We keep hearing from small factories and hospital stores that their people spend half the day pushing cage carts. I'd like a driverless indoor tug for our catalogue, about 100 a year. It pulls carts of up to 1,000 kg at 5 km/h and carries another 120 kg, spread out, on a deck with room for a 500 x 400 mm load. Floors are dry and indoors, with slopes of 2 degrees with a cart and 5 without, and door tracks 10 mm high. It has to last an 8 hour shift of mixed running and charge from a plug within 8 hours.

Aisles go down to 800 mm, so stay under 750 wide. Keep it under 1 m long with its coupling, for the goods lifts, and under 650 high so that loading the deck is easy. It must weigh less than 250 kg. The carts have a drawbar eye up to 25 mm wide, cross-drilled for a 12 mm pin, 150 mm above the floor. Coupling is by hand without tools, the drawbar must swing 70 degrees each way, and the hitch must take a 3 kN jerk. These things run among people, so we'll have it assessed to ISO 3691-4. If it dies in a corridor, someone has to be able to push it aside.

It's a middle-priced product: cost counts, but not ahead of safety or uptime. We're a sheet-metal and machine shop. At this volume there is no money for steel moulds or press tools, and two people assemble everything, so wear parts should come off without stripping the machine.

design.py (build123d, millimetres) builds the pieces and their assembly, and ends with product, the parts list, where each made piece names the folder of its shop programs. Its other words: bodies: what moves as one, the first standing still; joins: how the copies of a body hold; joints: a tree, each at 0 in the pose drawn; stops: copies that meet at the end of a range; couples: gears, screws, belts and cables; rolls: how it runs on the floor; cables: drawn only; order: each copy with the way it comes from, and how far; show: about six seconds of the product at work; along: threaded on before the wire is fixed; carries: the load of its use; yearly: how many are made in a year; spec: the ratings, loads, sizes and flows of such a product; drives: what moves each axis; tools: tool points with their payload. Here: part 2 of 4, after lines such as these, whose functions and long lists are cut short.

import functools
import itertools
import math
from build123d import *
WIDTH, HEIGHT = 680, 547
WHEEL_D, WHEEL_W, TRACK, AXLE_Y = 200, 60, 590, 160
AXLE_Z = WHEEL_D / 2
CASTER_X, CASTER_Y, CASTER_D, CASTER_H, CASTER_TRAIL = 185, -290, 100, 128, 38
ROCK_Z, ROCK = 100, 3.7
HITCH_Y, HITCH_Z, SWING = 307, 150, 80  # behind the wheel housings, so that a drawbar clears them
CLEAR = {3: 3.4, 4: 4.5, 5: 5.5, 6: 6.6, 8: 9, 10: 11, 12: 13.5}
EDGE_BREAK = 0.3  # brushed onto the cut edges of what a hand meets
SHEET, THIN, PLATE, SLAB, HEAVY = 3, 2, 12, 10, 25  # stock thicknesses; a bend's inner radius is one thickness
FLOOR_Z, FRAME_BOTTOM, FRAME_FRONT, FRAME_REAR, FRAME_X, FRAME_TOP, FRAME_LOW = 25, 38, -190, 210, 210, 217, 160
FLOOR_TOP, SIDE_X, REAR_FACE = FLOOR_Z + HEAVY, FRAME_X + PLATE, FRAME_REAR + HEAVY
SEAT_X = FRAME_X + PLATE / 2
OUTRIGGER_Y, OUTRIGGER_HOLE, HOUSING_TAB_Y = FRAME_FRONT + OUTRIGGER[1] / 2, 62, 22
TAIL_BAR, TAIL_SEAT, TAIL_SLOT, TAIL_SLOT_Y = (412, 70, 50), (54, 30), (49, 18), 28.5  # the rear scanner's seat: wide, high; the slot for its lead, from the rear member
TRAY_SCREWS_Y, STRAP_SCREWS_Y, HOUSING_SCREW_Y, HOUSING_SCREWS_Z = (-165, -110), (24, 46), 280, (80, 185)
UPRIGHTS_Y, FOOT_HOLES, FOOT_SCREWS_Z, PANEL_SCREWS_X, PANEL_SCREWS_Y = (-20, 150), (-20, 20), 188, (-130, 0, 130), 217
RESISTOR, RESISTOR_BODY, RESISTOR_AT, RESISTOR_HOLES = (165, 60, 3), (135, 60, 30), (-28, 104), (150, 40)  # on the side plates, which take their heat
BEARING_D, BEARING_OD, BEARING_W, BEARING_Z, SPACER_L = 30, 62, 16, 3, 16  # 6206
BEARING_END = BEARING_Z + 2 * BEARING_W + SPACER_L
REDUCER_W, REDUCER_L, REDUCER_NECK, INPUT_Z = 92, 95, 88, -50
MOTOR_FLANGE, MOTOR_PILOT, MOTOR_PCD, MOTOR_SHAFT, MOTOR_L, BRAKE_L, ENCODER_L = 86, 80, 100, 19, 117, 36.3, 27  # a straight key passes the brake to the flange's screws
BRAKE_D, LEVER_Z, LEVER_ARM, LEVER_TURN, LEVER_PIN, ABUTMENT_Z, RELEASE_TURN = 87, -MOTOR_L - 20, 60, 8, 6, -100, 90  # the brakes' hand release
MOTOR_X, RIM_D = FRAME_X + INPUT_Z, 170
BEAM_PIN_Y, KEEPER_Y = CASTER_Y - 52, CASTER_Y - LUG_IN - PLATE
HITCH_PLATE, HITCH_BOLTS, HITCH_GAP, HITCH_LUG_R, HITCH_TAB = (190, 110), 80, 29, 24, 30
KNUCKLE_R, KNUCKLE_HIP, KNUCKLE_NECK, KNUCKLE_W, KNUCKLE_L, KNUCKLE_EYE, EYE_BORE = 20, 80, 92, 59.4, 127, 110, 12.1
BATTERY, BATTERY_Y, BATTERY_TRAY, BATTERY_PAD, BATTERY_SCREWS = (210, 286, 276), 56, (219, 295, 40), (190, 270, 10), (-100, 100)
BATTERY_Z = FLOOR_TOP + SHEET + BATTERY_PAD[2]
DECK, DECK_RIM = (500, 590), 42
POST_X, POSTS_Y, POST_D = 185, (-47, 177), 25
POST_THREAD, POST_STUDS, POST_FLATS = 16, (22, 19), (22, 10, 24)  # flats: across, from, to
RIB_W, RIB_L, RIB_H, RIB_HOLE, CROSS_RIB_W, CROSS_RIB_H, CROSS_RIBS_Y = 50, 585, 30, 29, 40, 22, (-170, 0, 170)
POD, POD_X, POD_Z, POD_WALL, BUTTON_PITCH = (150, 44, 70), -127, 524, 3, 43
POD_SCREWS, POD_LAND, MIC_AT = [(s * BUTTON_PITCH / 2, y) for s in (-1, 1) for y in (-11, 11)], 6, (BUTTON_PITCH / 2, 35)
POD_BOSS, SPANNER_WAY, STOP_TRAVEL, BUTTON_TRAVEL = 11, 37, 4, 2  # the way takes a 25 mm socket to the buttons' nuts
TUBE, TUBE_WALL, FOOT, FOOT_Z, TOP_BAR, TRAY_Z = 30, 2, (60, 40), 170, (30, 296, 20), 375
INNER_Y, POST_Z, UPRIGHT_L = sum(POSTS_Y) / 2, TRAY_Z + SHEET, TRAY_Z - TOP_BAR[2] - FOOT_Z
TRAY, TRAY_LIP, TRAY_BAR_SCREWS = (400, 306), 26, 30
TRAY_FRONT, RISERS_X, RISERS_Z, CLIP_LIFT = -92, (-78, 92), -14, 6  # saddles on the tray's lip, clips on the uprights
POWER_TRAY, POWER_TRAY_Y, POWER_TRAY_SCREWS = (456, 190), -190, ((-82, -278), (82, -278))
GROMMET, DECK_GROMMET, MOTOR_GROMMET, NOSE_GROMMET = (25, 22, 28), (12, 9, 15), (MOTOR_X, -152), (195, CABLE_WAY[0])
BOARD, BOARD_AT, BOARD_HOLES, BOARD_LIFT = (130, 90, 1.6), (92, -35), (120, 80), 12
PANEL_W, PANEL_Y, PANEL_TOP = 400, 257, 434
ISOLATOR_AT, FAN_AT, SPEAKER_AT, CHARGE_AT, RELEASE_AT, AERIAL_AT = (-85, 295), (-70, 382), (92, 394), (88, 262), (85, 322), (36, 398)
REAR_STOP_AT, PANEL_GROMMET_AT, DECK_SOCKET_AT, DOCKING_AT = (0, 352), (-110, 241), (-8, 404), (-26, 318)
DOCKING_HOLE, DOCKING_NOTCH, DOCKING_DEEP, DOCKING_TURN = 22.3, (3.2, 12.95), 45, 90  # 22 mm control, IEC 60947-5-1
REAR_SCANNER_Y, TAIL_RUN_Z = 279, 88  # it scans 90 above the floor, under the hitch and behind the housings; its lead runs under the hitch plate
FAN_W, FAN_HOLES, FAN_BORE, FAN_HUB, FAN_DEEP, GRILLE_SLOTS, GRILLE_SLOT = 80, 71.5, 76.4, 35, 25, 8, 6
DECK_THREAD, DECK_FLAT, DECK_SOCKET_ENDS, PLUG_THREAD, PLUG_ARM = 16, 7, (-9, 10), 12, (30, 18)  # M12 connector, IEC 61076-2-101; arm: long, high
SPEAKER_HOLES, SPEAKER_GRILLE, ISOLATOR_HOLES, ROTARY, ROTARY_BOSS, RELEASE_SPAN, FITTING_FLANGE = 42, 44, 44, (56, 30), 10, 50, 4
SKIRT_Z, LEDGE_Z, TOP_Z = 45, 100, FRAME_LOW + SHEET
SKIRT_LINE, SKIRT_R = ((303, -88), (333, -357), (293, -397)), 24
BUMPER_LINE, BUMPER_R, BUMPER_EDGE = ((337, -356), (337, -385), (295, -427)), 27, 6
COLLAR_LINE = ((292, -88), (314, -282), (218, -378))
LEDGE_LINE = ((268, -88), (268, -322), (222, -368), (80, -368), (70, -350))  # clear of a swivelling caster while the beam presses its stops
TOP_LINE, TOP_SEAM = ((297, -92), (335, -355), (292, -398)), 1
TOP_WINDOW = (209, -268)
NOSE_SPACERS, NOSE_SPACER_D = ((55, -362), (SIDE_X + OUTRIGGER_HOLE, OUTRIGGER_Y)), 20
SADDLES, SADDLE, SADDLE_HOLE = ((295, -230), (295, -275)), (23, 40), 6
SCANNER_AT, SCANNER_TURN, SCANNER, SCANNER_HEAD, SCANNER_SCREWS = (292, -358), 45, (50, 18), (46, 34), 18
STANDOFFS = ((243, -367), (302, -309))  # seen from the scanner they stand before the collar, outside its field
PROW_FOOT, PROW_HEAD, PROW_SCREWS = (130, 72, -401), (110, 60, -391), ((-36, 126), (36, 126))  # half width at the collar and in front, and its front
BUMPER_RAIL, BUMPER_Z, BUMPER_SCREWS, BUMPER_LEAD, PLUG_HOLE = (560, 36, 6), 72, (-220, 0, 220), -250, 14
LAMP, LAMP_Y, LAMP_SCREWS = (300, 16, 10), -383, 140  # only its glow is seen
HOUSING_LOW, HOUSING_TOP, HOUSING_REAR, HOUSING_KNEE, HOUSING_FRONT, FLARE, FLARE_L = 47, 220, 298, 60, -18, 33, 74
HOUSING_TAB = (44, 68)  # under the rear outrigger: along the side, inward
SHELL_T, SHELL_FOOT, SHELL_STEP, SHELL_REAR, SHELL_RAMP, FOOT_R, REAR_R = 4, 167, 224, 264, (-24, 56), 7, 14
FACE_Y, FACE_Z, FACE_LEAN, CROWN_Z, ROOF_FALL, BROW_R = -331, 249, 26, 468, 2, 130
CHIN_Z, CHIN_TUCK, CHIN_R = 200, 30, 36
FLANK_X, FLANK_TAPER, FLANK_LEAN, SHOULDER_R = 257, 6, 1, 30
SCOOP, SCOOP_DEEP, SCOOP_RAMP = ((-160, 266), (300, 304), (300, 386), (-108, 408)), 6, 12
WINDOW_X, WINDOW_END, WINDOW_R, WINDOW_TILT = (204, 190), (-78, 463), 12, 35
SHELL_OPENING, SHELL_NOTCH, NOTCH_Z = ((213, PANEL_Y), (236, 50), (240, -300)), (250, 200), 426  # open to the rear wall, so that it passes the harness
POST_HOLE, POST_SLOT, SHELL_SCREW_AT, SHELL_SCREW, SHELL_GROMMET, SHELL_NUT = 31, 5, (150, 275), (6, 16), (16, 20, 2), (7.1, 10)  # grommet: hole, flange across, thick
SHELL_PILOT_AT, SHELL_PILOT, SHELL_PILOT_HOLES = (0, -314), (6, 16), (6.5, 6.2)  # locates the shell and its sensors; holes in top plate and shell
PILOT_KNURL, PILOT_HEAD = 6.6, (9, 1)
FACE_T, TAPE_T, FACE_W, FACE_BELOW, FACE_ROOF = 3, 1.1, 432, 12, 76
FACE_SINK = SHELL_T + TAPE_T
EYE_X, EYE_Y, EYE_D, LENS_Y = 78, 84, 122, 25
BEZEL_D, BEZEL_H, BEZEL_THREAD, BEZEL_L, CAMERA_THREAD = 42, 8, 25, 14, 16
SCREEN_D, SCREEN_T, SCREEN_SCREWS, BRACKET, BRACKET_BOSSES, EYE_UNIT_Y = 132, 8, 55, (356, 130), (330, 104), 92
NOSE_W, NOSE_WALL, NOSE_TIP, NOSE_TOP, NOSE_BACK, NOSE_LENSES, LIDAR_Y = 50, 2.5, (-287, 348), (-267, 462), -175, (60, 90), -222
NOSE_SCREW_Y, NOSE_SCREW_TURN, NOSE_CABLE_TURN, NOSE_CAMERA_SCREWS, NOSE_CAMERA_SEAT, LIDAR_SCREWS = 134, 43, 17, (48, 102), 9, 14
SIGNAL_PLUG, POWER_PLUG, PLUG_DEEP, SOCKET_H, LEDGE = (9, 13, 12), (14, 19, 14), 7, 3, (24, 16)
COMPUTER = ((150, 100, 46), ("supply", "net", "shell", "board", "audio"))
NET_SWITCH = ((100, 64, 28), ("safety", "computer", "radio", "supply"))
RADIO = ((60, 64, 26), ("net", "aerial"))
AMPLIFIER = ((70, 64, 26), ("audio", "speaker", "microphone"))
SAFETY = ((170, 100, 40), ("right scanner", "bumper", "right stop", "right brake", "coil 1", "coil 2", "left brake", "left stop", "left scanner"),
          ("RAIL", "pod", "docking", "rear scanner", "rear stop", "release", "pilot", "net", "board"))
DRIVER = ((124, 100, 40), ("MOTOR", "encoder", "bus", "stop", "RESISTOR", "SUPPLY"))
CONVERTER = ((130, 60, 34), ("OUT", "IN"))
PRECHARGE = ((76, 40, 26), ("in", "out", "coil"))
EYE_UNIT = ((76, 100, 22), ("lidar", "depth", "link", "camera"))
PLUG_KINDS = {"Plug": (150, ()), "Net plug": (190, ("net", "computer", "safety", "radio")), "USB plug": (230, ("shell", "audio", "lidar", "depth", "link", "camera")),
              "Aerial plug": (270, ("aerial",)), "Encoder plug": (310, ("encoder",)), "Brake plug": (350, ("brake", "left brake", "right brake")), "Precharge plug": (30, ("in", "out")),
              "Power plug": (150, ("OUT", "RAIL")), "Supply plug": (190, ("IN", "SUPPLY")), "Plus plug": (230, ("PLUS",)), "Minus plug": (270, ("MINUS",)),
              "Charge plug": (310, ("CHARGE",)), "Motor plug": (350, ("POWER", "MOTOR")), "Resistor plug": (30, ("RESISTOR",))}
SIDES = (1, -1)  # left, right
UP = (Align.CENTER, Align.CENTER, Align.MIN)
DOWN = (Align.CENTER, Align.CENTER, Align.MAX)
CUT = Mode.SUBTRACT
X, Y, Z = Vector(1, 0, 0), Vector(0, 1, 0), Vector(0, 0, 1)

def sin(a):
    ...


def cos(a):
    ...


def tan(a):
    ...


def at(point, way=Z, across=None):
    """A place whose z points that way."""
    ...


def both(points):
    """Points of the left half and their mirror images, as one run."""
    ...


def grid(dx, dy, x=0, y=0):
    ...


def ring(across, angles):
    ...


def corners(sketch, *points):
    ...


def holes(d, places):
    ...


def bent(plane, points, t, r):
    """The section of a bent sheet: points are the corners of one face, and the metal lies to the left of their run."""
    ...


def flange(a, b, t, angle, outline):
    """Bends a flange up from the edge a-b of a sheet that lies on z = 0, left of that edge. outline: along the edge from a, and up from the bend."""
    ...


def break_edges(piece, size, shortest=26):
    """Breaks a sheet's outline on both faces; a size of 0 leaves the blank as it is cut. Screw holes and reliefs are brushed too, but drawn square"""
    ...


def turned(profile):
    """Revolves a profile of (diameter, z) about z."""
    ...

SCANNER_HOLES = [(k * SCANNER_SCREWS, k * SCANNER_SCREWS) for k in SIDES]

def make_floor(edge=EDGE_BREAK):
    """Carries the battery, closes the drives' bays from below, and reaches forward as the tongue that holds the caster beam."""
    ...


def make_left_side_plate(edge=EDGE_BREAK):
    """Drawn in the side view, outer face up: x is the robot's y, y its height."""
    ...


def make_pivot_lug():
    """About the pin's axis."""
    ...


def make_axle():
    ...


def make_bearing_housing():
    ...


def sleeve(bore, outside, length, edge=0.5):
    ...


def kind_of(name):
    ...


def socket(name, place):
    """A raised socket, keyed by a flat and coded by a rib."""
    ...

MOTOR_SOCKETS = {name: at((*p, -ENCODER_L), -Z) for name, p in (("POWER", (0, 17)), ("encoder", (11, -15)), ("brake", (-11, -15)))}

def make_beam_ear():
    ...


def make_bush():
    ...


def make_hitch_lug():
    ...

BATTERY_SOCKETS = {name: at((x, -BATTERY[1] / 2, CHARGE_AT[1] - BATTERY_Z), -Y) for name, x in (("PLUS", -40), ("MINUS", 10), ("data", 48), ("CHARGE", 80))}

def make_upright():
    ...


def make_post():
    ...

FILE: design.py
def make_knob():
    with BuildPart() as knob:
        with BuildSketch(Plane.XY.offset(7)) as star:
            Circle(16)
            with PolarLocations(18, 7):
                Circle(4.8, mode=CUT)
            fillet(star.vertices(), 2)
        extrude(amount=10)
        Cylinder(7, 7, align=UP)
        Cylinder(3, 18, align=DOWN)
    return knob.part


def make_pod():
    """From its open back, which lies on the deck's rim; the buttons face +z."""
    wide, high, deep = POD
    mic = at((MIC_AT[0], POD_WALL - high / 2, MIC_AT[1]), Y)
    with BuildPart() as pod:
        with BuildSketch():
            RectangleRounded(wide, high, 14)
        extrude(amount=deep)
        fillet(pod.faces().sort_by(Axis.Z)[-1].edges(), 5)
        with BuildSketch():
            RectangleRounded(wide - 2 * POD_WALL, high - 2 * POD_WALL, 14 - POD_WALL)
        extrude(amount=deep - POD_WALL, mode=CUT)
        with BuildSketch():  # the land, which lies on the flat of the rim all round
            RectangleRounded(wide, high, 14)
            RectangleRounded(wide - 2 * POD_LAND, high - 2 * POD_LAND, 14 - POD_LAND, mode=CUT)
            with Locations((0, 0), (BUTTON_PITCH, 0)):
                Circle(SPANNER_WAY / 2, mode=CUT)
        extrude(amount=POD_WALL)
        with BuildSketch():
            with Locations(*POD_SCREWS):
                Circle(POD_BOSS / 2)
            with Locations(*[(x, y + math.copysign(5, y)) for x, y in POD_SCREWS]):
                Rectangle(POD_BOSS, 10)
        extrude(amount=14)
        with Locations(*POD_SCREWS):
            Cylinder(3, 10, align=UP, mode=CUT)  # inserts M5
        with Locations(mic):
            Cylinder(7, 4.5, align=UP)
            Cylinder(5, 4.5, align=UP, mode=CUT)
            Cylinder(1, POD_WALL, align=DOWN, mode=CUT)  # sound port
        with Locations((0, 0, deep), (BUTTON_PITCH, 0, deep)):
            Cylinder(11.15, POD_WALL, align=DOWN, mode=CUT)
        with Locations((-BUTTON_PITCH, 0, deep)):
            Cylinder(8.1, POD_WALL, align=DOWN, mode=CUT)
    return pod.part


def make_stop_body():
    with BuildPart() as body:
        turned([(0, -7), (12.1, -7), (12.1, 9), (20, 9), (20, 0), (16, 0), (16, -10), (14, -10), (14, -30), (0, -30)])
    return body.part


def make_stop_head():
    with BuildPart() as head:
        turned([(0, -3), (12, -3), (12, 9 + STOP_TRAVEL), (36, 9 + STOP_TRAVEL), (36, 24), (0, 24)])
        fillet(head.faces().sort_by(Axis.Z)[-1].edges(), 7)
    return head.part


def make_button_body():
    with BuildPart() as body:
        turned([(0, -8), (10.1, -8), (10.1, 2), (23, 2), (23, 6), (26, 6), (29, 3), (29, 0), (22, 0), (22, -16), (19, -16), (19, -32), (0, -32)])
    return body.part


def make_button_cap():
    with BuildPart() as cap:
        turned([(0, -6), (10, -6), (10, 2 + BUTTON_TRAVEL), (22.8, 2 + BUTTON_TRAVEL), (22.8, 8), (0, 8)])
        fillet(cap.faces().sort_by(Axis.Z)[-1].edges(), 2)
    return cap.part


# ---------------------------------------------------------------- base

def make_skirt(edge=EDGE_BREAK):
    with BuildPart() as skirt:
        extrude(bent(Plane.XY, both(SKIRT_LINE)[::-1], SHEET, SKIRT_R), LEDGE_Z - SHEET - SKIRT_Z)
        for d, x in [(CLEAR[4], x) for x in BUMPER_SCREWS] + [(PLUG_HOLE, BUMPER_LEAD)]:
            with Locations(at((x, SKIRT_LINE[-1][1], BUMPER_Z - SKIRT_Z), Y)):
                Cylinder(d / 2, SHEET, align=UP, mode=CUT)
        break_edges(skirt, edge)
    return skirt.part


SCANNERS = [Location((s * SCANNER_AT[0], SCANNER_AT[1], LEDGE_Z), (0, 0, s * SCANNER_TURN)) for s in SIDES] + [Location((0, REAR_SCANNER_Y, FLOOR_Z + TAIL_SEAT[1]), (0, 0, 180))]
SCANNER_BOLTS = [place * at((*p, -SHEET), -Z) for place in SCANNERS[:2] for p in SCANNER_HOLES]
BUMPER = at((0, SKIRT_LINE[-1][1], BUMPER_Z), -Y)


def make_ledge(edge=EDGE_BREAK):
    with BuildPart() as ledge:
        with BuildSketch() as plan:
            Polygon(*both(SKIRT_LINE)[::-1], *both(LEDGE_LINE), align=None)
            fillet(corners(plan, *both(SKIRT_LINE[1:])), SKIRT_R + SHEET)
            fillet(corners(plan, *both(LEDGE_LINE[1:])), 6)
        extrude(amount=SHEET)
        holes(CLEAR[8], both(NOSE_SPACERS))
        holes(CLEAR[4], both(STANDOFFS) + [(p.position.X, p.position.Y) for p in SCANNER_BOLTS])
        holes(PLUG_HOLE, both([SCANNER_AT]))
        holes(SADDLE_HOLE, both(SADDLES))
        holes(3, both([(LAMP_SCREWS, LAMP_Y)]))
        break_edges(ledge, edge)
    return ledge.part


def make_collar():
    """The back wall of the scanners' gap."""
    with BuildPart() as collar:
        extrude(bent(Plane.XY, both(COLLAR_LINE)[::-1], SHEET, SHEET), FRAME_LOW - LEDGE_Z)
        with Locations(*[at((x, COLLAR_LINE[-1][1], z - LEDGE_Z), Y) for x, z in PROW_SCREWS]):
            Cylinder(CLEAR[5] / 2, SHEET, align=UP, mode=CUT)
    return collar.part


def make_prow():
    """From the middle of its foot on the collar."""
    back, high = COLLAR_LINE[-1][1], FRAME_LOW - LEDGE_Z - 0.5
    with BuildPart() as prow:
        for z, (x, front_x, y) in ((0, PROW_FOOT), (high, PROW_HEAD)):
            with BuildSketch(Plane.XY.offset(z)):
                Polygon(*both([(front_x, y - back), (x, -2), (x, 0)]), align=None)
        loft(ruled=True)
        with BuildSketch(Plane.YZ):  # hollow behind the front
            Polygon((0, 4), (0, high - 4), (PROW_HEAD[2] - back + 3, high - 4), (PROW_FOOT[2] - back + 4, 4), align=None)
        extrude(amount=PROW_HEAD[1], both=True, mode=CUT)
        for x, z in PROW_SCREWS:
            with Locations(at((x, 0, z - LEDGE_Z), -Y)):
                Cylinder(6.5, 16.5, align=UP)
                Cylinder(3, 11, align=UP, mode=CUT)  # insert M5
    return prow.part


def make_nose_spacer():
    return sleeve(CLEAR[8], NOSE_SPACER_D, LEDGE_Z - SHEET - FLOOR_TOP)


def make_top_plate(edge=EDGE_BREAK):
    x, front = TOP_WINDOW
    with BuildPart() as top:
        with BuildSketch() as plan:
            Polygon(*both(TOP_LINE)[::-1], *both([(x, TOP_LINE[0][1]), (x, front)]), align=None)
            fillet(corners(plan, *both(TOP_LINE[1:])), 24)
            fillet(corners(plan, *both([(x, front)])), 10)
        extrude(amount=SHEET)
        holes(CLEAR[6], both([(SEAT_X, y) for y in TRAY_SCREWS_Y]))
        holes(6.4, POWER_TRAY_SCREWS)  # clinch nuts M5
        holes(SHELL_PILOT_HOLES[0], [SHELL_PILOT_AT])
        with Locations(*[(*p, SHEET) for p in both(STANDOFFS)]):
            CounterSinkHole(CLEAR[4] / 2, 4.5, counter_sink_angle=90)
        break_edges(top, edge)
    return top.part


def make_shell_pilot():
    """From the top plate's underside, where its head lies. The knurl is drawn smooth"""
    (d, long), (head, high) = SHELL_PILOT, PILOT_HEAD
    with BuildPart() as pin:
        turned([(0, -high), (head, -high), (head, 0), (PILOT_KNURL, 0), (PILOT_KNURL, SHEET - 0.5), (d, SHEET), (d, long - 4), (d - 3, long), (0, long)])
    return pin.part


def make_left_housing(edge=EDGE_BREAK):
    """Its side lies on z = 0 as it is bent: x is the robot's -y, y its height, z runs inward. Its screws lie behind the shell and below, so it comes off by itself."""
    # the corner seams are welded shut and dressed, but drawn as folded
    t, gap = SHEET, 1
    rear, top, knee, front, low = 2 * t - HOUSING_REAR, HOUSING_TOP - 2 * t, -HOUSING_KNEE, -HOUSING_FRONT, FRAME_LOW - 0.5
    reach = lambda x: WIDTH / 2 - x - 2 * t
    lid, slope, wall = knee - gap - rear, math.dist((front, low), (knee, top)), top - HOUSING_LOW
    tab, tab_l = HOUSING_TAB[0], HOUSING_TAB[1] - 2 * t
    with BuildPart() as housing:
        with BuildSketch():
            Polygon((rear, HOUSING_LOW), (front, HOUSING_LOW), (front, low), (knee, top), (rear, top), align=None)
            with Locations((-HOUSING_TAB_Y, HOUSING_LOW)):  # room for the tab's bend
                Rectangle(tab + 2 * t, 4 * t, mode=CUT)
        extrude(amount=t)
        flange((knee - gap, top), (rear, top), t, 90, [(-gap, 0), (lid + t - 0.2, 0), (lid + t - 0.2, reach(FRAME_X - 2)), (-gap, reach(FRAME_X - 2))])
        way = (Vector(knee, top) - Vector(front, low)).normalized()
        flange(Vector(front, low) + way * 2 * gap, Vector(knee, top) - way * gap, t, 90,
               [(0, 0), (slope - gap, 0), (slope - gap, reach(SIDE_X + 2)), (0, reach(SIDE_X + 2))])
        flange((rear, top), (rear, HOUSING_LOW), t, 90, [(0.2 - t, 0), (wall, 0), (wall, reach(FRAME_X - 2)), (0.2 - t, reach(FRAME_X - 2))])
        flange((front, HOUSING_LOW), (front, low - gap), t, FLARE, [(0, 0), (FRAME_LOW - HOUSING_LOW, 0), (FRAME_LOW - HOUSING_LOW, FLARE_L), (0, FLARE_L)])
        flange(*[(s * tab / 2 - HOUSING_TAB_Y, HOUSING_LOW + 2 * t) for s in (-1, 1)], t, 90, [(0, 0), (tab, 0), (tab, tab_l), (0, tab_l)])
        seats = [(CLEAR[6], (-HOUSING_SCREW_Y, HOUSING_TOP, WIDTH / 2 - SEAT_X), Y), (CLEAR[8], (-HOUSING_TAB_Y, HOUSING_LOW, WIDTH / 2 - SIDE_X - OUTRIGGER_HOLE), Y)]
        for d, point, way in seats + [(CLEAR[6], (-HOUSING_REAR, z, WIDTH / 2 - SEAT_X), X) for z in HOUSING_SCREWS_Z]:
            with Locations(at(point, way)):
                Cylinder(d / 2, 2 * t, mode=CUT)
        break_edges(housing, edge)
    return housing.part


def make_right_housing(edge=EDGE_BREAK):
    with BuildPart() as housing:
        mirror(make_left_housing(edge), Plane.YZ)
    return housing.part


def make_housing_cap():
    """Covers the housing's flare, level with the top plate and a seam away from it. x is the robot's x, from the housing's side."""
    rear, front, inner = HOUSING_FRONT - 0.5, TOP_LINE[0][1] + TOP_SEAM, SIDE_X + 2 - WIDTH / 2
    with BuildPart() as cap:
        with BuildSketch():
            Polygon((0, rear), (inner, rear), (inner, front), ((front - rear) * tan(FLARE), front), align=None)
        extrude(amount=SHEET)
    return cap.part


def make_wire_saddle():
    """From the sheet that it hangs on; the barb passes through it."""
    with BuildPart() as saddle:
        with BuildSketch(Plane.XZ):
            RectangleRounded(*SADDLE, 4, align=(Align.CENTER, Align.MAX))
            with Locations((0, -2)):
                RectangleRounded(SADDLE[0] - 3, SADDLE[1] - 3.5, 2.5, align=(Align.CENTER, Align.MAX), mode=CUT)
        extrude(amount=4, both=True)
        turned([(0, 0), (SADDLE_HOLE, 0), (SADDLE_HOLE, SHEET), (SADDLE_HOLE + 0.8, SHEET), (4, SHEET + 4), (0, SHEET + 4)])
        Box(2, 8, SHEET + 4, align=UP, mode=CUT)
    return saddle.part


def make_cable_clip():
    """From the face that it is stuck on; the cable runs along x."""
    with BuildPart() as clip:
        with BuildSketch(Plane.YZ):
            with Locations((0, CLIP_LIFT)):
                Circle(5)
                Circle(3.4, mode=CUT)
                Rectangle(4.6, 6, align=(Align.CENTER, Align.MIN), mode=CUT)
        extrude(amount=4, both=True)
        Box(19, 19, 2, align=UP)
    return clip.part


def make_scanner_base():
    with BuildPart() as base:
        Box(SCANNER[0], SCANNER[0], SCANNER[1], align=UP)
        fillet(base.edges().filter_by(Axis.Z), 6)
        with Locations(*SCANNER_HOLES):
            Cylinder(2, 9, align=UP, mode=CUT)
        Cylinder(5, 8, align=DOWN)  # cable outlet
    return base.part


def scanner_head(d, high):
    with BuildPart() as head:
        turned([(0, 0), (d, 0), (d, 4), (d - 4, 5), (d - 1, high - 6), (d, high - 6), (d, high - 1), (d - 2, high), (0, high)])
    return head.part


def make_bumper():
    """Switching foam in a skin, shaped to the skirt and its corners."""
    with BuildPart() as foam:
        with BuildSketch(Plane.XY.offset(SKIRT_Z)) as plan:
            Polygon(*both(BUMPER_LINE)[::-1], align=None)
            fillet(corners(plan, *both(BUMPER_LINE[1:])), BUMPER_R)
        extrude(amount=LEDGE_Z - SKIRT_Z - 0.5)
        fillet([e for e in foam.edges().filter_by(Plane.XY) if e.center().Y < BUMPER_LINE[0][1] - 1], BUMPER_EDGE)
        with BuildSketch() as nose:
            Polygon(*both(SKIRT_LINE)[::-1], align=None)
            fillet(corners(nose, *both(SKIRT_LINE[1:])), SKIRT_R + SHEET)
        extrude(amount=LEDGE_Z, mode=CUT)
        with Locations(BUMPER):
            Box(*BUMPER_RAIL, align=UP, mode=CUT)
    return foam.part


def make_bumper_rail():
    with BuildPart() as rail:
        Box(*BUMPER_RAIL, align=UP)
        holes(4, [(x, 0) for x in BUMPER_SCREWS])
    return rail.part


def make_lamp():
    with BuildPart() as lamp:
        Box(*LAMP[:2], 3, align=UP)
        Box(2 * LAMP_SCREWS - 16, *LAMP[1:], align=UP)
        fillet(lamp.faces().sort_by(Axis.Z)[-1].edges().filter_by(Axis.X), 5)
        holes(CLEAR[3], both([(LAMP_SCREWS, 0)]))
    return lamp.part


# ---------------------------------------------------------------- shell and face

FACE = at((0, FACE_Y, FACE_Z), (0, -cos(FACE_LEAN), sin(FACE_LEAN)))
BROW_TURN = 90 - FACE_LEAN + ROOF_FALL
BROW_START = (CROWN_Z - FACE_Z) / cos(FACE_LEAN) - BROW_R * tan(BROW_TURN / 2)
FACE_BACK = -FACE_SINK - FACE_T
WINDOW = at((0, FACE_Y, FACE_Z), (0, -sin(WINDOW_TILT), cos(WINDOW_TILT)))
NOTCH = at((0, SHELL_REAR, NOTCH_Z), (0, cos(FACE_LEAN), -sin(FACE_LEAN)))
OPENING = Pos(0, 0, SHELL_FOOT) * Rot(-ROOF_FALL, 0, 0)


def on_brow(turn):
    """A place on the back of the face, so many degrees round the brow, in the face's plane."""
    return Pos(0, BROW_START, -BROW_R) * Rot(-turn, 0, 0) * Pos(0, 0, BROW_R + FACE_BACK)


def side_view(inset):
    chin, crown = [FACE_Y + (z - FACE_Z) * tan(FACE_LEAN) for z in (CHIN_Z, CROWN_Z)]
    with BuildSketch(Plane.YZ, mode=Mode.PRIVATE) as view:
        Polygon((chin + 100 * tan(CHIN_TUCK), CHIN_Z - 100), (400, CHIN_Z - 100), (400, CROWN_Z - (400 - crown) * tan(ROOF_FALL)), (crown, CROWN_Z), (chin, CHIN_Z), align=None)
        fillet(corners(view, (crown, CROWN_Z)), BROW_R)
        fillet(corners(view, (chin, CHIN_Z)), CHIN_R)
        if inset:
            offset(amount=-inset, kind=Kind.INTERSECTION)
    return view.sketch


@functools.cache
def shell_body(inset=0):
    """The closed moulding's outside, or the room so far inside it."""
    normal = Vector(1, tan(FLANK_TAPER), tan(FLANK_LEAN)).normalized()
    flank = Plane(Vector(FLANK_X, 0, CHIN_Z) - normal * inset, x_dir=(-tan(FLANK_TAPER), 1, 0), z_dir=normal)
    with BuildPart() as scoop:
        for depth in (-SCOOP_DEEP / 2, SCOOP_DEEP):
            with BuildSketch(flank.offset(-depth)) as outline:
                Polygon(*[(y, z - CHIN_Z) for y, z in SCOOP], align=None)
                fillet(outline.vertices().sort_by(Axis.X)[:2], 30)
                offset(amount=inset * (math.hypot(SCOOP_RAMP, SCOOP_DEEP) - SCOOP_RAMP) / SCOOP_DEEP - depth * SCOOP_RAMP / SCOOP_DEEP, kind=Kind.INTERSECTION)
        loft(ruled=True)
    with BuildSketch(Plane.YZ) as under:  # the foot steps up over the wheel housings
        Polygon((-500, 0), (500, 0), (500, SHELL_STEP), (SHELL_RAMP[1], SHELL_STEP), (SHELL_RAMP[0], SHELL_FOOT), (-500, SHELL_FOOT), align=None)
        fillet(corners(under, (SHELL_RAMP[1], SHELL_STEP), (SHELL_RAMP[0], SHELL_FOOT)), 14)
        if inset:
            offset(amount=inset, kind=Kind.INTERSECTION)
    with BuildPart() as body:
        extrude(side_view(inset), 400, dir=X)
        split(bisect_by=flank, keep=Keep.BOTTOM)
        side = max((f for f in body.faces() if f.normal_at().X > 0.9), key=lambda f: f.area)
        fillet([e for e in side.edges() if e.center().Z > CHIN_Z - 90 and e.center().Y < 380], SHOULDER_R - inset)
        mirror(about=Plane.YZ)
        split(bisect_by=Plane.XZ.offset(inset - SHELL_REAR), keep=Keep.TOP)
        fillet([e for e in body.faces().sort_by(Axis.Y)[-1].edges() if e.center().Z > CHIN_Z - 90], REAR_R - inset)
        extrude(under.sketch, 400, both=True, mode=CUT)
        sole = [f for f in body.faces() if f.normal_at().Z < -0.7]
        fillet([e for f in sole for e in f.edges() if sum(e.is_same(g) for h in sole for g in h.edges()) == 1], FOOT_R - inset)
        add([scoop.part, scoop.part.mirror(Plane.YZ)], mode=CUT)
    return body.part


def window_outline():
    """As the router sees it, square to WINDOW."""
    end = (WINDOW.inverse() * Pos(0, *WINDOW_END)).position.Y
    with BuildSketch(mode=Mode.PRIVATE) as outline:
        Polygon(*both([(WINDOW_X[0], 0), (WINDOW_X[1], end)]), align=None)
        fillet(outline.vertices(), WINDOW_R)
    return outline.sketch


def notch_outline():
    """For the rear panel, as the router sees it while the shell lies on its face."""
    with BuildSketch(mode=Mode.PRIVATE) as outline:
        RectangleRounded(*SHELL_NOTCH, 12, align=(Align.CENTER, Align.MIN))
    return outline.sketch


def opening_outline():
    """As the router sees it while the shell lies on its roof."""
    with BuildSketch(mode=Mode.PRIVATE) as outline:
        Polygon(*both(SHELL_OPENING)[::-1], align=None)
        fillet(outline.vertices(), 8)
    return outline.sketch


def post_slot():
    """About a post."""
    with BuildSketch(mode=Mode.PRIVATE) as outline:
        with Locations((0, -POST_SLOT / 2)):
            SlotCenterToCenter(POST_SLOT, POST_HOLE, rotation=90)
    return outline.sketch


SHELL_SCREWS = both([SHELL_SCREW_AT])
SHELL_SEATS = [at((x, SHELL_REAR, z), Y) for x, z in SHELL_SCREWS]
POSTS = [(s * POST_X, y) for s in SIDES for y in POSTS_Y]


def make_shell():
    outside, room = shell_body(), shell_body(SHELL_T)
    with BuildPart() as shell:
        add(outside)
        add(room, mode=CUT)
        extrude(WINDOW * Pos(0, 0, -20) * window_outline(), 200, mode=CUT)
        extrude(OPENING * Pos(0, 0, -20) * opening_outline(), 100, mode=CUT)
        extrude(NOTCH * Pos(0, 0, -20) * notch_outline(), 160, mode=CUT)
        for x, y in POSTS:
            extrude(Pos(x, y, CROWN_Z) * post_slot(), -40, mode=CUT)
        with Locations(*SHELL_SEATS):
            Cylinder(SHELL_GROMMET[0] / 2, 2 * SHELL_T + 2, mode=CUT)
        with Locations((*SHELL_PILOT_AT, SHELL_FOOT)):
            Cylinder(SHELL_PILOT_HOLES[1] / 2, 2 * SHELL_T + 2, mode=CUT)
    return shell.part


NOSE_SCREWS = [Pos(0, NOSE_SCREW_Y, FACE_BACK), on_brow(NOSE_SCREW_TURN)]
BROW_HOLES = [(26, on_brow(NOSE_CABLE_TURN)), (CLEAR[3], NOSE_SCREWS[1])]
EYES = [(s * EYE_X, EYE_Y) for s in SIDES]


def face_section(back, t):
    crown = BROW_START + (BROW_R + back) * tan(BROW_TURN / 2)
    roof = crown - BROW_START + FACE_ROOF
    return bent(Plane.YZ, [(-FACE_BELOW, back), (crown, back), (crown + roof * cos(BROW_TURN), back - roof * sin(BROW_TURN))], t, BROW_R + back)


def make_face_tape():
    """Takes up the unevenness of the moulding's inside and the two plastics' growth."""
    with BuildPart() as tape:
        extrude(face_section(-FACE_SINK, TAPE_T), FACE_W / 2, both=True)
        extrude(FACE.inverse() * WINDOW * Pos(0, 0, -20) * window_outline(), 200, mode=CUT)
    return tape.part


def make_face_panel():
    with BuildPart() as face:
        extrude(face_section(FACE_BACK, FACE_T), FACE_W / 2, both=True)
        cuts = [(EYE_D, Pos(*p, FACE_BACK)) for p in EYES] + [(BEZEL_THREAD + 0.4, Pos(0, LENS_Y, FACE_BACK)), (CLEAR[3], NOSE_SCREWS[0])]
        for d, place in cuts + BROW_HOLES:
            with Locations(place):
                Cylinder(d / 2, 4 * FACE_T, mode=CUT)
    return face.part


NOSE_LEAN = math.degrees(math.atan2(NOSE_TOP[0] - NOSE_TIP[0], NOSE_TOP[1] - NOSE_TIP[1]))
NOSE_FRONT = at((0, *NOSE_TIP), (0, -cos(NOSE_LEAN), sin(NOSE_LEAN)))
LIDAR = Pos(0, LIDAR_Y, NOSE_TOP[1])
LIDAR_HOLES = [(s * LIDAR_SCREWS, -8) for s in SIDES]


def make_camera_housing():
    """The ridge on the brow: the depth camera looks out of its front, and the mapping LiDAR stands on it."""
    blocks = []
    for inset in (0, NOSE_WALL):
        with BuildPart() as block:
            with BuildSketch(Plane(NOSE_FRONT).offset(-inset)):
                with Locations((0, inset)):
                    SlotOverall(400, NOSE_W - 2 * inset, rotation=90, align=(Align.MIN, Align.CENTER))
            extrude(amount=-130)
            fillet(block.faces().sort_by(Axis(NOSE_FRONT))[-1].edges(), 8 - inset)
            split(bisect_by=Plane.XY.offset(NOSE_TOP[1] - inset), keep=Keep.BOTTOM)
            split(bisect_by=Plane.XZ.offset(-NOSE_BACK + 9 * inset), keep=Keep.TOP)
        blocks.append(block.part)
    with BuildPart() as housing:
        add(blocks[0])
        fillet(housing.faces().sort_by(Axis.Z)[-1].edges(), 2)
        add(blocks[1], mode=CUT)
        with Locations(FACE * NOSE_SCREWS[0]):
            Cylinder(4.5, 16, align=UP)
        with Locations(*[NOSE_FRONT * Pos(0, y, -1) for y in NOSE_CAMERA_SCREWS]):
            Cylinder(3.5, NOSE_CAMERA_SEAT - 1, align=DOWN)
        extrude(side_view(FACE_SINK), NOSE_W, both=True, mode=CUT)
        with Locations(*[NOSE_FRONT * Pos(0, y, -1.2) for y in NOSE_CAMERA_SCREWS]):
            Cylinder(1.15, NOSE_CAMERA_SEAT, align=DOWN, mode=CUT)
        with Locations(*[FACE * p for p in NOSE_SCREWS]):
            Cylinder(1.15, 10.5, align=UP, mode=CUT)
        with Locations(*[NOSE_FRONT * Pos(0, y) for y in NOSE_LENSES]):
            Cylinder(6, 2 * NOSE_WALL + 1, mode=CUT)
        for d, p in [(CLEAR[3], p) for p in LIDAR_HOLES] + [(PLUG_HOLE, (0, -8))]:
            with Locations(LIDAR * Pos(*p)):
                Cylinder(d / 2, 2 * NOSE_WALL + 1, mode=CUT)
    return housing.part


def make_depth_camera():
    """In the housing's front plane."""
    with BuildPart() as camera:
        with Locations((0, sum(NOSE_LENSES) / 2, -NOSE_CAMERA_SEAT)):
            Box(20, 62, 3, align=DOWN)
            Box(20, 44, 9, align=DOWN)
        holes(CLEAR[3], [(0, y) for y in NOSE_CAMERA_SCREWS])
        with Locations(*[(0, y, -1) for y in NOSE_LENSES]):
            Cylinder(5.6, NOSE_CAMERA_SEAT, align=DOWN)
    return camera.part


def make_lidar_base():
    with BuildPart() as base:
        Box(38, 38, 11, align=UP)
        fillet(base.edges().filter_by(Axis.Z), 6)
        with Locations(*LIDAR_HOLES):
            Cylinder(1.5, 7, align=UP, mode=CUT)
    return base.part

def bezel_profile():
    """From the mouth of the bore round the outside to the barrel's end, with z = 0 on the face."""
    root = BEZEL_THREAD - 2.4
    return [(CAMERA_THREAD, 3), (26, BEZEL_H), (BEZEL_D - 8, BEZEL_H), (BEZEL_D, BEZEL_H - 4), (BEZEL_D, 0), (root, 0), (root, -2.5), (BEZEL_THREAD, -2.5),
            (BEZEL_THREAD, 1.2 - BEZEL_L), (root, -BEZEL_L), (CAMERA_THREAD, -BEZEL_L)]


def make_bezel():
    with BuildPart() as bezel:
        turned(bezel_profile())
    return bezel.part


def make_camera():
    with BuildPart() as camera:
        turned([(0, 21), (8, 20.4), (14, 18), (14, 16), (CAMERA_THREAD, 16), (CAMERA_THREAD, 0), (22, 0), (22, -14), (8, -18), (0, -18)])
    return camera.part


SCREEN_HOLES = ring(2 * SCREEN_SCREWS, (-60, 0, 60))
SCREENS = [Pos(x, y, FACE_BACK - SCREEN_T) * Rot(0, 0, 90 - 90 * s) for s, (x, y) in zip(SIDES, EYES)]
SCREEN_LEAD = (20, 0)
BOSSES = grid(*BRACKET_BOSSES, 0, EYE_Y)


def make_eye_screen():
    """From its back; the cover glass stands in the face's hole."""
    with BuildPart() as screen:
        turned([(0, 0), (SCREEN_D, 0), (SCREEN_D, SCREEN_T - 0.3), (EYE_D - 2, SCREEN_T - 0.3), (EYE_D - 2, SCREEN_T + 0.7), (0, SCREEN_T + 0.7)])
        with Locations(*SCREEN_HOLES):
            Cylinder(1.5, 5.5, align=UP, mode=CUT)
        with Locations(SCREEN_LEAD):
            Box(8, 16, 6, align=DOWN)
    return screen.part


def make_eye_bracket():
    with BuildPart() as bracket:
        with BuildSketch():
            with Locations((0, EYE_Y)):
                RectangleRounded(*BRACKET, 10)
            with Locations((0, LENS_Y - 20)):
                SlotOverall(80, 42, rotation=90, mode=CUT)
            with Locations(*[place * Pos(*SCREEN_LEAD, -place.position.Z) for place in SCREENS]):
                RectangleRounded(16, 24, 3, mode=CUT)
        extrude(amount=THIN)
        holes(CLEAR[4], BOSSES + [(x, y + EYE_UNIT_Y) for x, y in EYE_UNIT_FEET])
        holes(CLEAR[3], [tuple((place * Pos(*p)).position)[:2] for place in SCREENS for p in SCREEN_HOLES])
    return bracket.part


def make_bonded_boss():
    with BuildPart() as boss:
        turned([(0, 0), (22, 0), (22, 1.2), (9, 1.2), (9, SCREEN_T), (4, SCREEN_T), (4, 1), (0, 1)])
    return boss.part


def make_shell_grommet():
    """From the shell's outer face; its tapered lip catches behind the wall."""
    hole, head, t = SHELL_GROMMET
    with BuildPart() as grommet:
        turned([(SHELL_SCREW[0], t), (head, t), (head, 0), (hole, 0), (hole, -SHELL_T), (hole + 1.5, -SHELL_T), (hole - 1, -SHELL_T - t), (SHELL_SCREW[0], -SHELL_T - t)])
    return grommet.part


def make_shell_screw():
    """ISO 7379, from its shoulder's seat."""
    (d, long), head, high, neck, thread = SHELL_SCREW, 10, 4.5, (3.9, 2.4), 9.5
    with BuildPart() as part:
        turned([(0, -thread), (4, -thread), (5, 0.5 - thread), (5, -neck[1]), (neck[0], -neck[1]), (neck[0], 0), (d, 0), (d, long), (head, long), (head, long + high - 0.4),
                (head - 0.8, long + high), (0, long + high)])
        with BuildSketch(Plane.XY.offset(long + high)):
            RegularPolygon(1.5, 6, major_radius=False)
        extrude(amount=-2.4, mode=CUT)
    return part.part


# ---------------------------------------------------------------- trays and what stands on them

def unit_feet(size):
    return grid(size[0] - 40, size[1] - 40) if size[0] * size[1] > 9000 else [(s * (size[0] / 2 - 10), 0) for s in SIDES]


def unit_sockets(unit):
    """One row along the front, and a second along the back."""
    (wide, deep, _), *rows = unit
    places = {}
    for side, names in zip(SIDES, rows):
        rooms = [(POWER_PLUG if n.isupper() else SIGNAL_PLUG)[1] + 2 for n in names]
        step = (wide - 4) / sum(rooms)
        places |= {n: Pos(2 - wide / 2 + step * (sum(rooms[:k]) + rooms[k] / 2), side * (LEDGE[0] - deep) / 2, LEDGE[1]) for k, n in enumerate(names)}
    return places


def boxed_unit(unit, fins=0, feet=None):
    """A cased unit with its sockets on a low step, and M4 holes in its base."""
    wide, deep, high = unit[0]
    with BuildPart() as case:
        Box(wide, deep, high, align=UP)
        fillet(case.edges().filter_by(Axis.Z), 3)
        with Locations(*[(0, -side * deep / 2, LEDGE[1]) for side, _ in zip(SIDES, unit[1:])]):
            Box(wide, 2 * LEDGE[0], high, align=UP, mode=CUT)
        if fins:
            with Locations((0, 0, high)):
                with GridLocations((wide - 10) / fins, 0, fins, 1):
                    Box((wide - 10) / fins - 3, deep, 16, mode=CUT)
        with Locations(*(feet or unit_feet(unit[0]))):
            Cylinder(2, 9, align=UP, mode=CUT)
        for name, place in unit_sockets(unit).items():
            socket(name, place)
    return case.part


def stud_block(size, studs):
    """An insulated block whose M6 studs carry ring lugs under boots."""
    with BuildPart() as block:
        Box(*size, align=UP)
        fillet(block.edges().filter_by(Axis.Z), 5)
        with Locations(*[(x, 0, size[2]) for x in studs]):
            Cone(7, 5, STUD_H, align=UP)
        with Locations(*unit_feet(size)):
            Cylinder(2, 9, align=UP, mode=CUT)
    return block.part


STUD_H = 12
CONTACTOR, FUSE, BUS, BRANCH_FUSES = ((54, 46, 50), (-13, 13)), ((76, 28, 24), (-24, 24)), ((84, 28, 20), (-30, -10, 10, 30)), ((108, 28, 24), (-39, -13, 13, 39))
CONTROL_FUSE, EYE_UNIT_FEET = ((50, 24, 22), (-14, 14)), ((0, -24), (0, 24))
COIL_SOCKET = Pos(0, 14, CONTACTOR[0][2])


def make_contactor():
    body = stud_block(*CONTACTOR)
    with BuildPart() as contactor:
        add(body)
        socket("coil", COIL_SOCKET)
    return contactor.part


def make_resistor():
    with BuildPart() as resistor:
        Box(*RESISTOR_BODY, align=UP)
        chamfer(resistor.faces().sort_by(Axis.Z)[-1].edges().filter_by(Axis.X), 4)
        Box(*RESISTOR, align=UP)
        holes(CLEAR[4], grid(*RESISTOR_HOLES))
    return resistor.part


def seat(x, y, z, turn=0):
    return Location((x, y, z), (0, 0, turn))


POWER_Z = TOP_Z + SHEET
UPPER_UNITS = {"Computer-1": (COMPUTER, seat(-88, 160, POST_Z)), "Network switch-1": (NET_SWITCH, seat(85, 92, POST_Z)), "Radio-1": (RADIO, seat(130, 178, POST_Z)),
               "Amplifier-1": (AMPLIFIER, seat(45, 178, POST_Z)), "Safety controller-1": (SAFETY, seat(-78, -36, POST_Z)), "Converter-2": (CONVERTER, seat(-88, 66, POST_Z))}
POWER_UNITS = {"Servo driver-1": (DRIVER, seat(160, -231, POWER_Z, 180)), "Servo driver-2": (DRIVER, seat(-160, -231, POWER_Z, 180)),
               "Converter-1": (CONVERTER, seat(0, -252, POWER_Z, 180)), "Precharge unit-1": (PRECHARGE, seat(-143, -116, POWER_Z, 180))}
POWER_BLOCKS = {"Contactor-1": (CONTACTOR, seat(-38, -186, POWER_Z)), "Contactor-2": (CONTACTOR, seat(38, -186, POWER_Z)), "Fuse-1": (FUSE, seat(-64, -128, POWER_Z)),
                "Bus bar-1": (BUS, seat(20, -128, POWER_Z)), "Branch fuses-1": (BRANCH_FUSES, seat(122, -116, POWER_Z)), "Control fuse-1": (CONTROL_FUSE, seat(-82, -200, POWER_Z, 90))}
UPPER_FEET = [tuple((place * Pos(*p)).position)[:2] for unit, place in UPPER_UNITS.values() for p in unit_feet(unit[0])]
POWER_FEET = [tuple((place * Pos(*p)).position)[:2] for unit, place in (POWER_UNITS | POWER_BLOCKS).values() for p in unit_feet(unit[0])]
BOARD_FEET = grid(*BOARD_HOLES, *BOARD_AT)
TRAY_BOLTS = grid(2 * POST_X, 2 * TRAY_BAR_SCREWS, 0, INNER_Y)


def make_upper_tray():
    front, rear = TRAY_FRONT, TRAY_FRONT + TRAY[1]
    with BuildPart() as tray:
        extrude(bent(Plane.YZ, [(rear, SHEET), (front, SHEET), (front, SHEET - TRAY_LIP)], SHEET, SHEET), TRAY[0] / 2, both=True)
        holes(CLEAR[4], UPPER_FEET)
        holes(CLEAR[5], TRAY_BOLTS)
        holes(POST_THREAD + 0.5, POSTS)
        holes(4.2, BOARD_FEET)  # clinch standoffs M3
        with Locations(*[at((x, front, RISERS_Z), Y) for x in RISERS_X]):
            Cylinder(SADDLE_HOLE / 2, SHEET, align=UP, mode=CUT)
    return tray.part


def make_power_tray():
    with BuildPart() as tray:
        with BuildSketch():
            with Locations((0, POWER_TRAY_Y)):
                RectangleRounded(*POWER_TRAY, 6)
        extrude(amount=SHEET)
        holes(CLEAR[4], POWER_FEET)
        holes(CLEAR[5], POWER_TRAY_SCREWS)
        holes(CLEAR[6], both([(SEAT_X, y) for y in TRAY_SCREWS_Y]))
        holes(GROMMET[0], both([MOTOR_GROMMET, NOSE_GROMMET]))
    return tray.part


def make_io_board():
    with BuildPart() as board:
        with BuildSketch():
            RectangleRounded(*BOARD[:2], 3)
        extrude(amount=BOARD[2])
        holes(3.2, grid(*BOARD_HOLES))
    return board.part


def snap_bush(hole, bore, head, t):
    """Guards cables from a sheet's edge; its slit barb catches under the sheet."""
    with BuildPart() as bush:
        turned([(bore + 1, 1.5), (head - 1, 1.5), (head, 0), (hole, 0), (hole, -t), (hole + 0.8, -t), (hole - 1, -t - 3), (bore, -t - 3), (bore, 1)])
        with PolarLocations(hole / 2, 6):
            Box(hole - bore + 2, 1, t + 3, align=DOWN, mode=CUT)
    return bush.part


def on_panel(point, inside=False):
    return at((point[0], PANEL_Y - SHEET * inside, point[1]), -Y if inside else Y)


def honeycomb(centre, across):
    spots = [(9 * (i + j % 2 / 2), 8 * j) for i in range(-4, 5) for j in range(-4, 5)]
    return [(centre[0] + x, centre[1] + z) for x, z in spots if math.hypot(x, z) < across / 2 - 3]


FAN_BOLTS, SPEAKER_BOLTS = grid(FAN_HOLES, FAN_HOLES, *FAN_AT), grid(SPEAKER_HOLES, SPEAKER_HOLES, *SPEAKER_AT)
ROTARY_BOLTS = [p for centre in (ISOLATOR_AT, RELEASE_AT) for p in grid(ISOLATOR_HOLES, ISOLATOR_HOLES, *centre)]


def make_rear_panel(edge=EDGE_BREAK):
    with BuildPart() as panel:
        extrude(bent(Plane.YZ, [(FRAME_REAR - 2, FRAME_TOP), (PANEL_Y, FRAME_TOP), (PANEL_Y, PANEL_TOP)], SHEET, SHEET), PANEL_W / 2, both=True)
        holes(CLEAR[6], [(x, PANEL_SCREWS_Y) for x in PANEL_SCREWS_X])
        with BuildSketch(Plane.XZ.offset(-PANEL_Y)):
            for d, spots in ((6, honeycomb(SPEAKER_AT, SPEAKER_GRILLE)), (CLEAR[5], FAN_BOLTS), (CLEAR[4], ROTARY_BOLTS), (4, SPEAKER_BOLTS), (30, [ISOLATOR_AT, RELEASE_AT]), (25.4, [CHARGE_AT]),
                             (GROMMET[0], [PANEL_GROMMET_AT]), (16.2, [REAR_STOP_AT, DECK_SOCKET_AT]), (12.4, [AERIAL_AT]), (DOCKING_HOLE, [DOCKING_AT]), (SHELL_NUT[0], SHELL_SCREWS)):
                with Locations(*spots):
                    Circle(d / 2)
            with Locations(DOCKING_AT):
                Rectangle(*DOCKING_NOTCH, align=(Align.CENTER, Align.MIN))
            with Locations(RELEASE_AT):  # the handle passes it
                Rectangle(9, RELEASE_SPAN + 1)
            with Locations((DECK_SOCKET_AT[0], DECK_SOCKET_AT[1] + DECK_FLAT + 0.1)):
                Rectangle(DECK_THREAD, 4, align=(Align.CENTER, Align.MIN), mode=CUT)
            for k in range(GRILLE_SLOTS):  # the fan's grille, with webs of one thickness
                z = (k + 0.5 - GRILLE_SLOTS / 2) * (GRILLE_SLOT + SHEET)
                with Locations((FAN_AT[0], FAN_AT[1] + z)):
                    SlotCenterToCenter(2 * math.floor(math.sqrt((FAN_BORE - GRILLE_SLOT) ** 2 / 4 - z * z)), GRILLE_SLOT)
        extrude(amount=SHEET, mode=CUT)
        break_edges(panel, edge)
        if edge:  # the mouths of both grilles
            mouths = panel.faces().filter_by(Axis.Y).sort_by(Axis.Y)[-1].inner_wires()
            grilles = [(Vector(x, PANEL_Y, z), across / 2) for (x, z), across in ((FAN_AT, FAN_BORE), (SPEAKER_AT, SPEAKER_GRILLE))]
            chamfer([e for mouth in mouths for e in mouth.edges() if any((mouth.center() - middle).length < r for middle, r in grilles)], edge)
    return panel.part


def panel_frame(side, pitch, deep=FITTING_FLANGE, hole=4.3, z=0):
    with BuildSketch(Plane.XY.offset(z), mode=Mode.PRIVATE) as outline:
        RectangleRounded(side, side, 5)
    extrude(outline.sketch, deep)
    with Locations(*[(*p, z) for p in grid(pitch, pitch)]):
        Cylinder(hole / 2, min(deep, 9), align=UP, mode=CUT)


def make_fan():
    with BuildPart() as fan:
        for z in (0, FAN_DEEP - FITTING_FLANGE):
            panel_frame(FAN_W, FAN_HOLES, z=z)
        Cylinder(FAN_W / 2 - 0.2, FAN_DEEP, align=UP)
        Hole(FAN_BORE / 2)
        turned([(0, 0), (FAN_HUB, 0), (FAN_HUB, 3), (8, 3), (8, 20), (0, 20)])
        with PolarLocations((FAN_BORE + FAN_HUB) / 4, 4, 45):
            Box((FAN_BORE - FAN_HUB) / 2 + 1, 3, 3, align=UP)  # struts
    return fan.part


def make_fan_rotor():
    with BuildPart() as rotor:
        turned([(8.1, 3.2), (FAN_HUB, 3.2), (FAN_HUB, 24), (0, 24), (0, 20.1), (8.1, 20.1)])
        with PolarLocations(26, 7):
            with Locations((0, 0, 14)):
                Box(21, 1.2, 20, rotation=(45, 0, 0))  # blades
    return rotor.part


def make_fan_guard():
    """From the fan's inlet face; its split pins catch behind the flange."""
    pins = grid(FAN_HOLES, FAN_HOLES)
    with BuildPart() as guard:
        with BuildSketch():
            for r in (38, 30, 22, 14):
                Circle(r + 1)
                Circle(r - 1, mode=CUT)
            for turn in (45, 135):
                Rectangle(FAN_HOLES / sin(45), 2, rotation=turn)
            with Locations(*pins):
                Circle(3.5)
        extrude(amount=2)
        with Locations(*pins):
            Cylinder(2.1, FITTING_FLANGE, align=DOWN)
            with Locations((0, 0, -FITTING_FLANGE)):
                Cone(1.5, 2.5, 2.5, align=DOWN)
            Box(1.2, 6, FITTING_FLANGE + 2.5, align=DOWN, mode=CUT)
    return guard.part


def make_speaker():
    with BuildPart() as speaker:
        panel_frame(52, SPEAKER_HOLES)
        turned([(0, FITTING_FLANGE), (46, FITTING_FLANGE), (28, 14), (32, 14), (32, 24), (0, 24)])
        Cone(22, 7, 9, align=UP, mode=CUT)
    return speaker.part


ISOLATOR_STUDS = [at((-ROTARY[0] / 2, y, 16), -X) for y in (-12, 12)]
RELEASE_CABLES = [at((0, -s * 6.5, 8), X * s) for s in SIDES]  # where each leaves the drum
FERRULE_L = ROTARY[0] / 2 + 6


def rotary_case():
    """Behind the panel, with a boss through it and a journal for the handle."""
    panel_frame(ROTARY[0], ISOLATOR_HOLES, ROTARY[1], 4)
    Cylinder(14.5, ROTARY_BOSS, align=DOWN)
    Cylinder(5.05, 24, mode=CUT)
    with Locations((0, 0, 6)):
        Cylinder(7, 6, align=UP, mode=CUT)


def make_isolator():
    with BuildPart() as isolator:
        rotary_case()
        with Locations(*ISOLATOR_STUDS):
            Cone(7, 5, STUD_H, align=UP)
    return isolator.part


def make_brake_release():
    """The handle's drum pulls both brakes' cables. The detents at the ends of its quarter turn, and its switch, aren't drawn"""
    with BuildPart() as release:
        rotary_case()
        with Locations(*[place * Pos(0, 0, FERRULE_L) for place in RELEASE_CABLES]):
            Cylinder(4.5, 8, align=DOWN)
            Cylinder(2.6, FERRULE_L, align=DOWN, mode=CUT)
    return release.part


def rotary_handle(span):
    with BuildPart() as knob:
        turned([(0, 6), (28, 6), (28, 0), (10, 0), (10, -16.1), (13, -16.1), (13, -20), (0, -20)])
        Box(8, span, 22, align=UP)
        fillet(knob.faces().sort_by(Axis.Z)[-1].edges(), 3)
    return knob.part


def make_docking_switch():
    """From the panel's face, with +y up; its lug stands in the hole's notch."""
    with BuildPart() as head:
        turned([(0, 2), (19.3, 2), (19.3, 9), (27, 9), (30, 7.5), (30, 0), (22, 0), (22, -16), (16, -16), (16, -2), (0, -2)])
        with Locations((0, 11.5)):
            Box(3, 2.4, 1.6, align=DOWN)
    return head.part


def make_docking_key():
    """With the lock's barrel."""
    with BuildPart() as lock:
        turned([(0, 2), (19, 2), (19, 9.9), (17.8, 10.5), (0, 10.5)])
        with BuildSketch(Plane.YZ):
            with Locations((0, 18)):
                Rectangle(8, 18)
            with Locations((0, 32)):
                RectangleRounded(24, 20, 7)
            with Locations((0, 37)):
                Circle(2.5, mode=CUT)
        extrude(amount=1, both=True)
    return lock.part


def make_docking_nut():
    """Where it stands on the switch's barrel in a thin panel."""
    with BuildPart() as nut:
        with Locations((0, 0, -THIN)):
            Cylinder(14.3, 5, align=DOWN)
        Hole(11)
        with PolarLocations(14.6, 12):
            Hole(1.2)  # grips for the ring spanner
    return nut.part


def make_docking_contacts():
    """The carrier on the switch's barrel, and two contact blocks."""
    with BuildPart() as contacts:
        with Locations((0, 0, -12)):
            Box(30, 34, 8, align=DOWN)
            Cylinder(11.05, 4, align=DOWN, mode=CUT)
        with Locations((0, 0, -DOCKING_DEEP)):
            with GridLocations(20, 0, 2, 1):
                Box(9.8, 40, DOCKING_DEEP - 20, align=UP)
            with GridLocations(20, 30, 2, 2):
                Cylinder(3.3, 2, align=UP, mode=CUT)  # terminals
    return contacts.part


def make_charge_socket():
    """With its hinged cap shut."""
    with BuildPart() as inlet:
        turned([(0, 16), (30, 16), (33, 14), (33, 9), (30, 9), (30, 4), (38, 4), (38, 0), (25, 0), (25, -12), (21, -12), (21, -18), (0, -18)])
    return inlet.part


def make_aerial():
    with BuildPart() as aerial:
        turned([(0, 14), (30, 14), (40, 8), (40, 0), (12, 0), (12, -10), (0, -10)])
    return aerial.part


# ---------------------------------------------------------------- standard parts

@functools.cache
def screw(spec):
    """From the face that bears on the work; the shank points to -z."""
    standard, size = spec.split()
    d, length = map(float, size.lstrip("M").split("x"))
    dome, high = (1.75 if d >= 6 else 1.9) * d, 0.55 * d
    cap = {3: 5.5, 4: 7, 5: 8.5, 6: 10, 8: 13, 10: 16, 12: 18}.get(d, dome)
    head = {"ISO4762": [(d, 0), (cap, 0), (cap, 0.9 * d), (0.9 * cap, d), (0, d)], "ISO7380": [(d, 0), (dome, 0), (dome, 0.08 * d), (0.8 * dome, 0.36 * d), (0.42 * dome, high), (0, high)],
            "ISO10642": [(d, -0.62 * d), (2.24 * d, 0), (0, 0)], "TAPPING": [(d, 0), (cap, 0), (cap, 0.4 * d), (0.6 * cap, 0.8 * d), (0, 0.8 * d)]}[standard]
    with BuildPart() as part:
        turned([(0, -length), (d - 1, -length), (d, 0.5 - length), *head])
        with BuildSketch(Plane.XY.offset(head[-1][1])):
            RegularPolygon((0.41 if standard == "ISO4762" else 0.31) * d, 6, major_radius=False)
        extrude(amount=-0.4 * d, mode=CUT)
    return part.part


def hexagon(thread, flats, high):
    with BuildPart() as nut:
        with BuildSketch():
            RegularPolygon(flats / 2, 6, major_radius=False)
            Circle(thread / 2, mode=CUT)
        extrude(amount=high)
    return nut.part


def rod(d, length, edge):
    with BuildPart() as part:
        Cylinder(d / 2, length, align=UP)
        chamfer(part.edges().filter_by(GeomType.CIRCLE), edge)
    return part.part


def bushing(bore, *steps):
    """A plain round part from (outside, z from, z to) steps."""
    with BuildPart() as part:
        turned([(bore, steps[0][1]), *[(d, z) for d, z0, z1 in steps for z in (z0, z1)], (bore, steps[-1][2])])
    return part.part


# ---------------------------------------------------------------- places

HUBS = [Location((s * SIDE_X, AXLE_Y, AXLE_Z), (0, 90 * s, 0)) for s in SIDES]
REDUCERS = [hub * Pos(0, 0, -PLATE) for hub in HUBS]
WHEELS = [hub * Pos(0, 0, TRACK / 2 - SIDE_X) for hub in HUBS]
BEARINGS = [hub * Pos(0, 0, z) for hub in HUBS for z in (BEARING_Z, BEARING_END - BEARING_W)]
MOTORS = [at((s * MOTOR_X, AXLE_Y - REDUCER_NECK, AXLE_Z), Y) for s in SIDES]
ENCODERS = [motor * Pos(0, 0, -MOTOR_L - BRAKE_L) for motor in MOTORS]
LEVERS = [motor * Pos(0, 0, LEVER_Z) for motor in MOTORS]
RESISTORS = [at((s * SIDE_X, *RESISTOR_AT), X * s) for s in SIDES]
CASTERS = [Pos(s * CASTER_X, CASTER_Y, CASTER_H) for s in SIDES]
HITCH = Pos(0, HITCH_Y, HITCH_Z)
HITCH_PIN = HITCH * at((0, 0, HITCH_GAP / 2 + PLATE), -Z)
COUPLING = HITCH * at((KNUCKLE_W / 2, KNUCKLE_EYE, 0), X, Z)
KEEPER = at((0, KEEPER_Y, ROCK_Z), -Y)
BATTERY_AT = Pos(0, BATTERY_Y, BATTERY_Z)
POD_AT = at((POD_X, -DECK[1] / 2, POD_Z), -Y)
STOPS = [POD_AT * Pos(-BUTTON_PITCH, 0, POD[2]), on_panel(REAR_STOP_AT)]
BUTTONS = [POD_AT * Pos(0, 0, POD[2]), POD_AT * Pos(BUTTON_PITCH, 0, POD[2])]
MIC = POD_AT * at((MIC_AT[0], POD_WALL - POD[1] / 2, MIC_AT[1]), Y)
BEZEL = FACE * Pos(0, LENS_Y, -FACE_SINK)
BRACKET_AT = FACE * Pos(0, 0, FACE_BACK - SCREEN_T - THIN)
EYE_UNIT_AT = BRACKET_AT * Pos(0, EYE_UNIT_Y) * Rot(0, 180, 0)
BOARD_Z = TRAY_Z + BOARD_LIFT
DECK_SOCKET = on_panel(DECK_SOCKET_AT, True) * Rot(0, 180, 0)
DECK_PLUG = DECK_SOCKET * Pos(0, 0, DECK_SOCKET_ENDS[1])
DOCKING = on_panel(DOCKING_AT) * Rot(0, 0, 180)
OUTRIGGERS = [(s, y, z) for y, z in ((OUTRIGGER_Y, FLOOR_TOP - PLATE), (HOUSING_TAB_Y, HOUSING_LOW + SHEET)) for s in SIDES]
CROSS_RIB_Z = HEIGHT - THIN - CROSS_RIB_H
SIDE_CABLES = [(1, CHARGE_AT[1]), *[(-1, ISOLATOR_AT[1] + p.position.Y) for p in ISOLATOR_STUDS]]
FLIP = Rot(0, 180, 0)

# Sockets as (copy, name): place
SOCKETS = {(copy, name): place * p for copy, (unit, place) in (UPPER_UNITS | POWER_UNITS | {"Eye controller-1": (EYE_UNIT, EYE_UNIT_AT)}).items() for name, p in unit_sockets(unit).items()}
SOCKETS |= {("Battery-1", name): BATTERY_AT * p for name, p in BATTERY_SOCKETS.items()}
SOCKETS |= {(f"Motor encoder-{k}", name): ENCODERS[k - 1] * p for k in (1, 2) for name, p in MOTOR_SOCKETS.items()}
SOCKETS |= {(f"Contactor-{k}", "coil"): POWER_BLOCKS[f"Contactor-{k}"][1] * COIL_SOCKET for k in (1, 2)}
SOCKETS_OF = {kind: [key for key in SOCKETS if kind_of(key[1]) == kind] for kind in PLUG_KINDS}
PLUGS = {key: f"{kind}-{k}" for kind, keys in SOCKETS_OF.items() for k, key in enumerate(keys, 1)}


def seats(kind):
    return [SOCKETS[key] * Pos(0, 0, SOCKET_H) for key in SOCKETS_OF[kind]]


if __name__ == "__main__":
    pivot_lug, beam_ear, hitch_lug, button_cap = make_pivot_lug(), make_beam_ear(), make_hitch_lug(), make_button_cap()
    axle, housing, bush, post, upright = make_axle(), make_bearing_housing(), make_bush(), make_post(), make_upright()
    assembly = Compound(children=[
        Pos(0, 0, FLOOR_Z) * make_floor(),  # Floor-1
        at((FRAME_X, 0, 0), X) * make_left_side_plate(),  # Left side plate-1
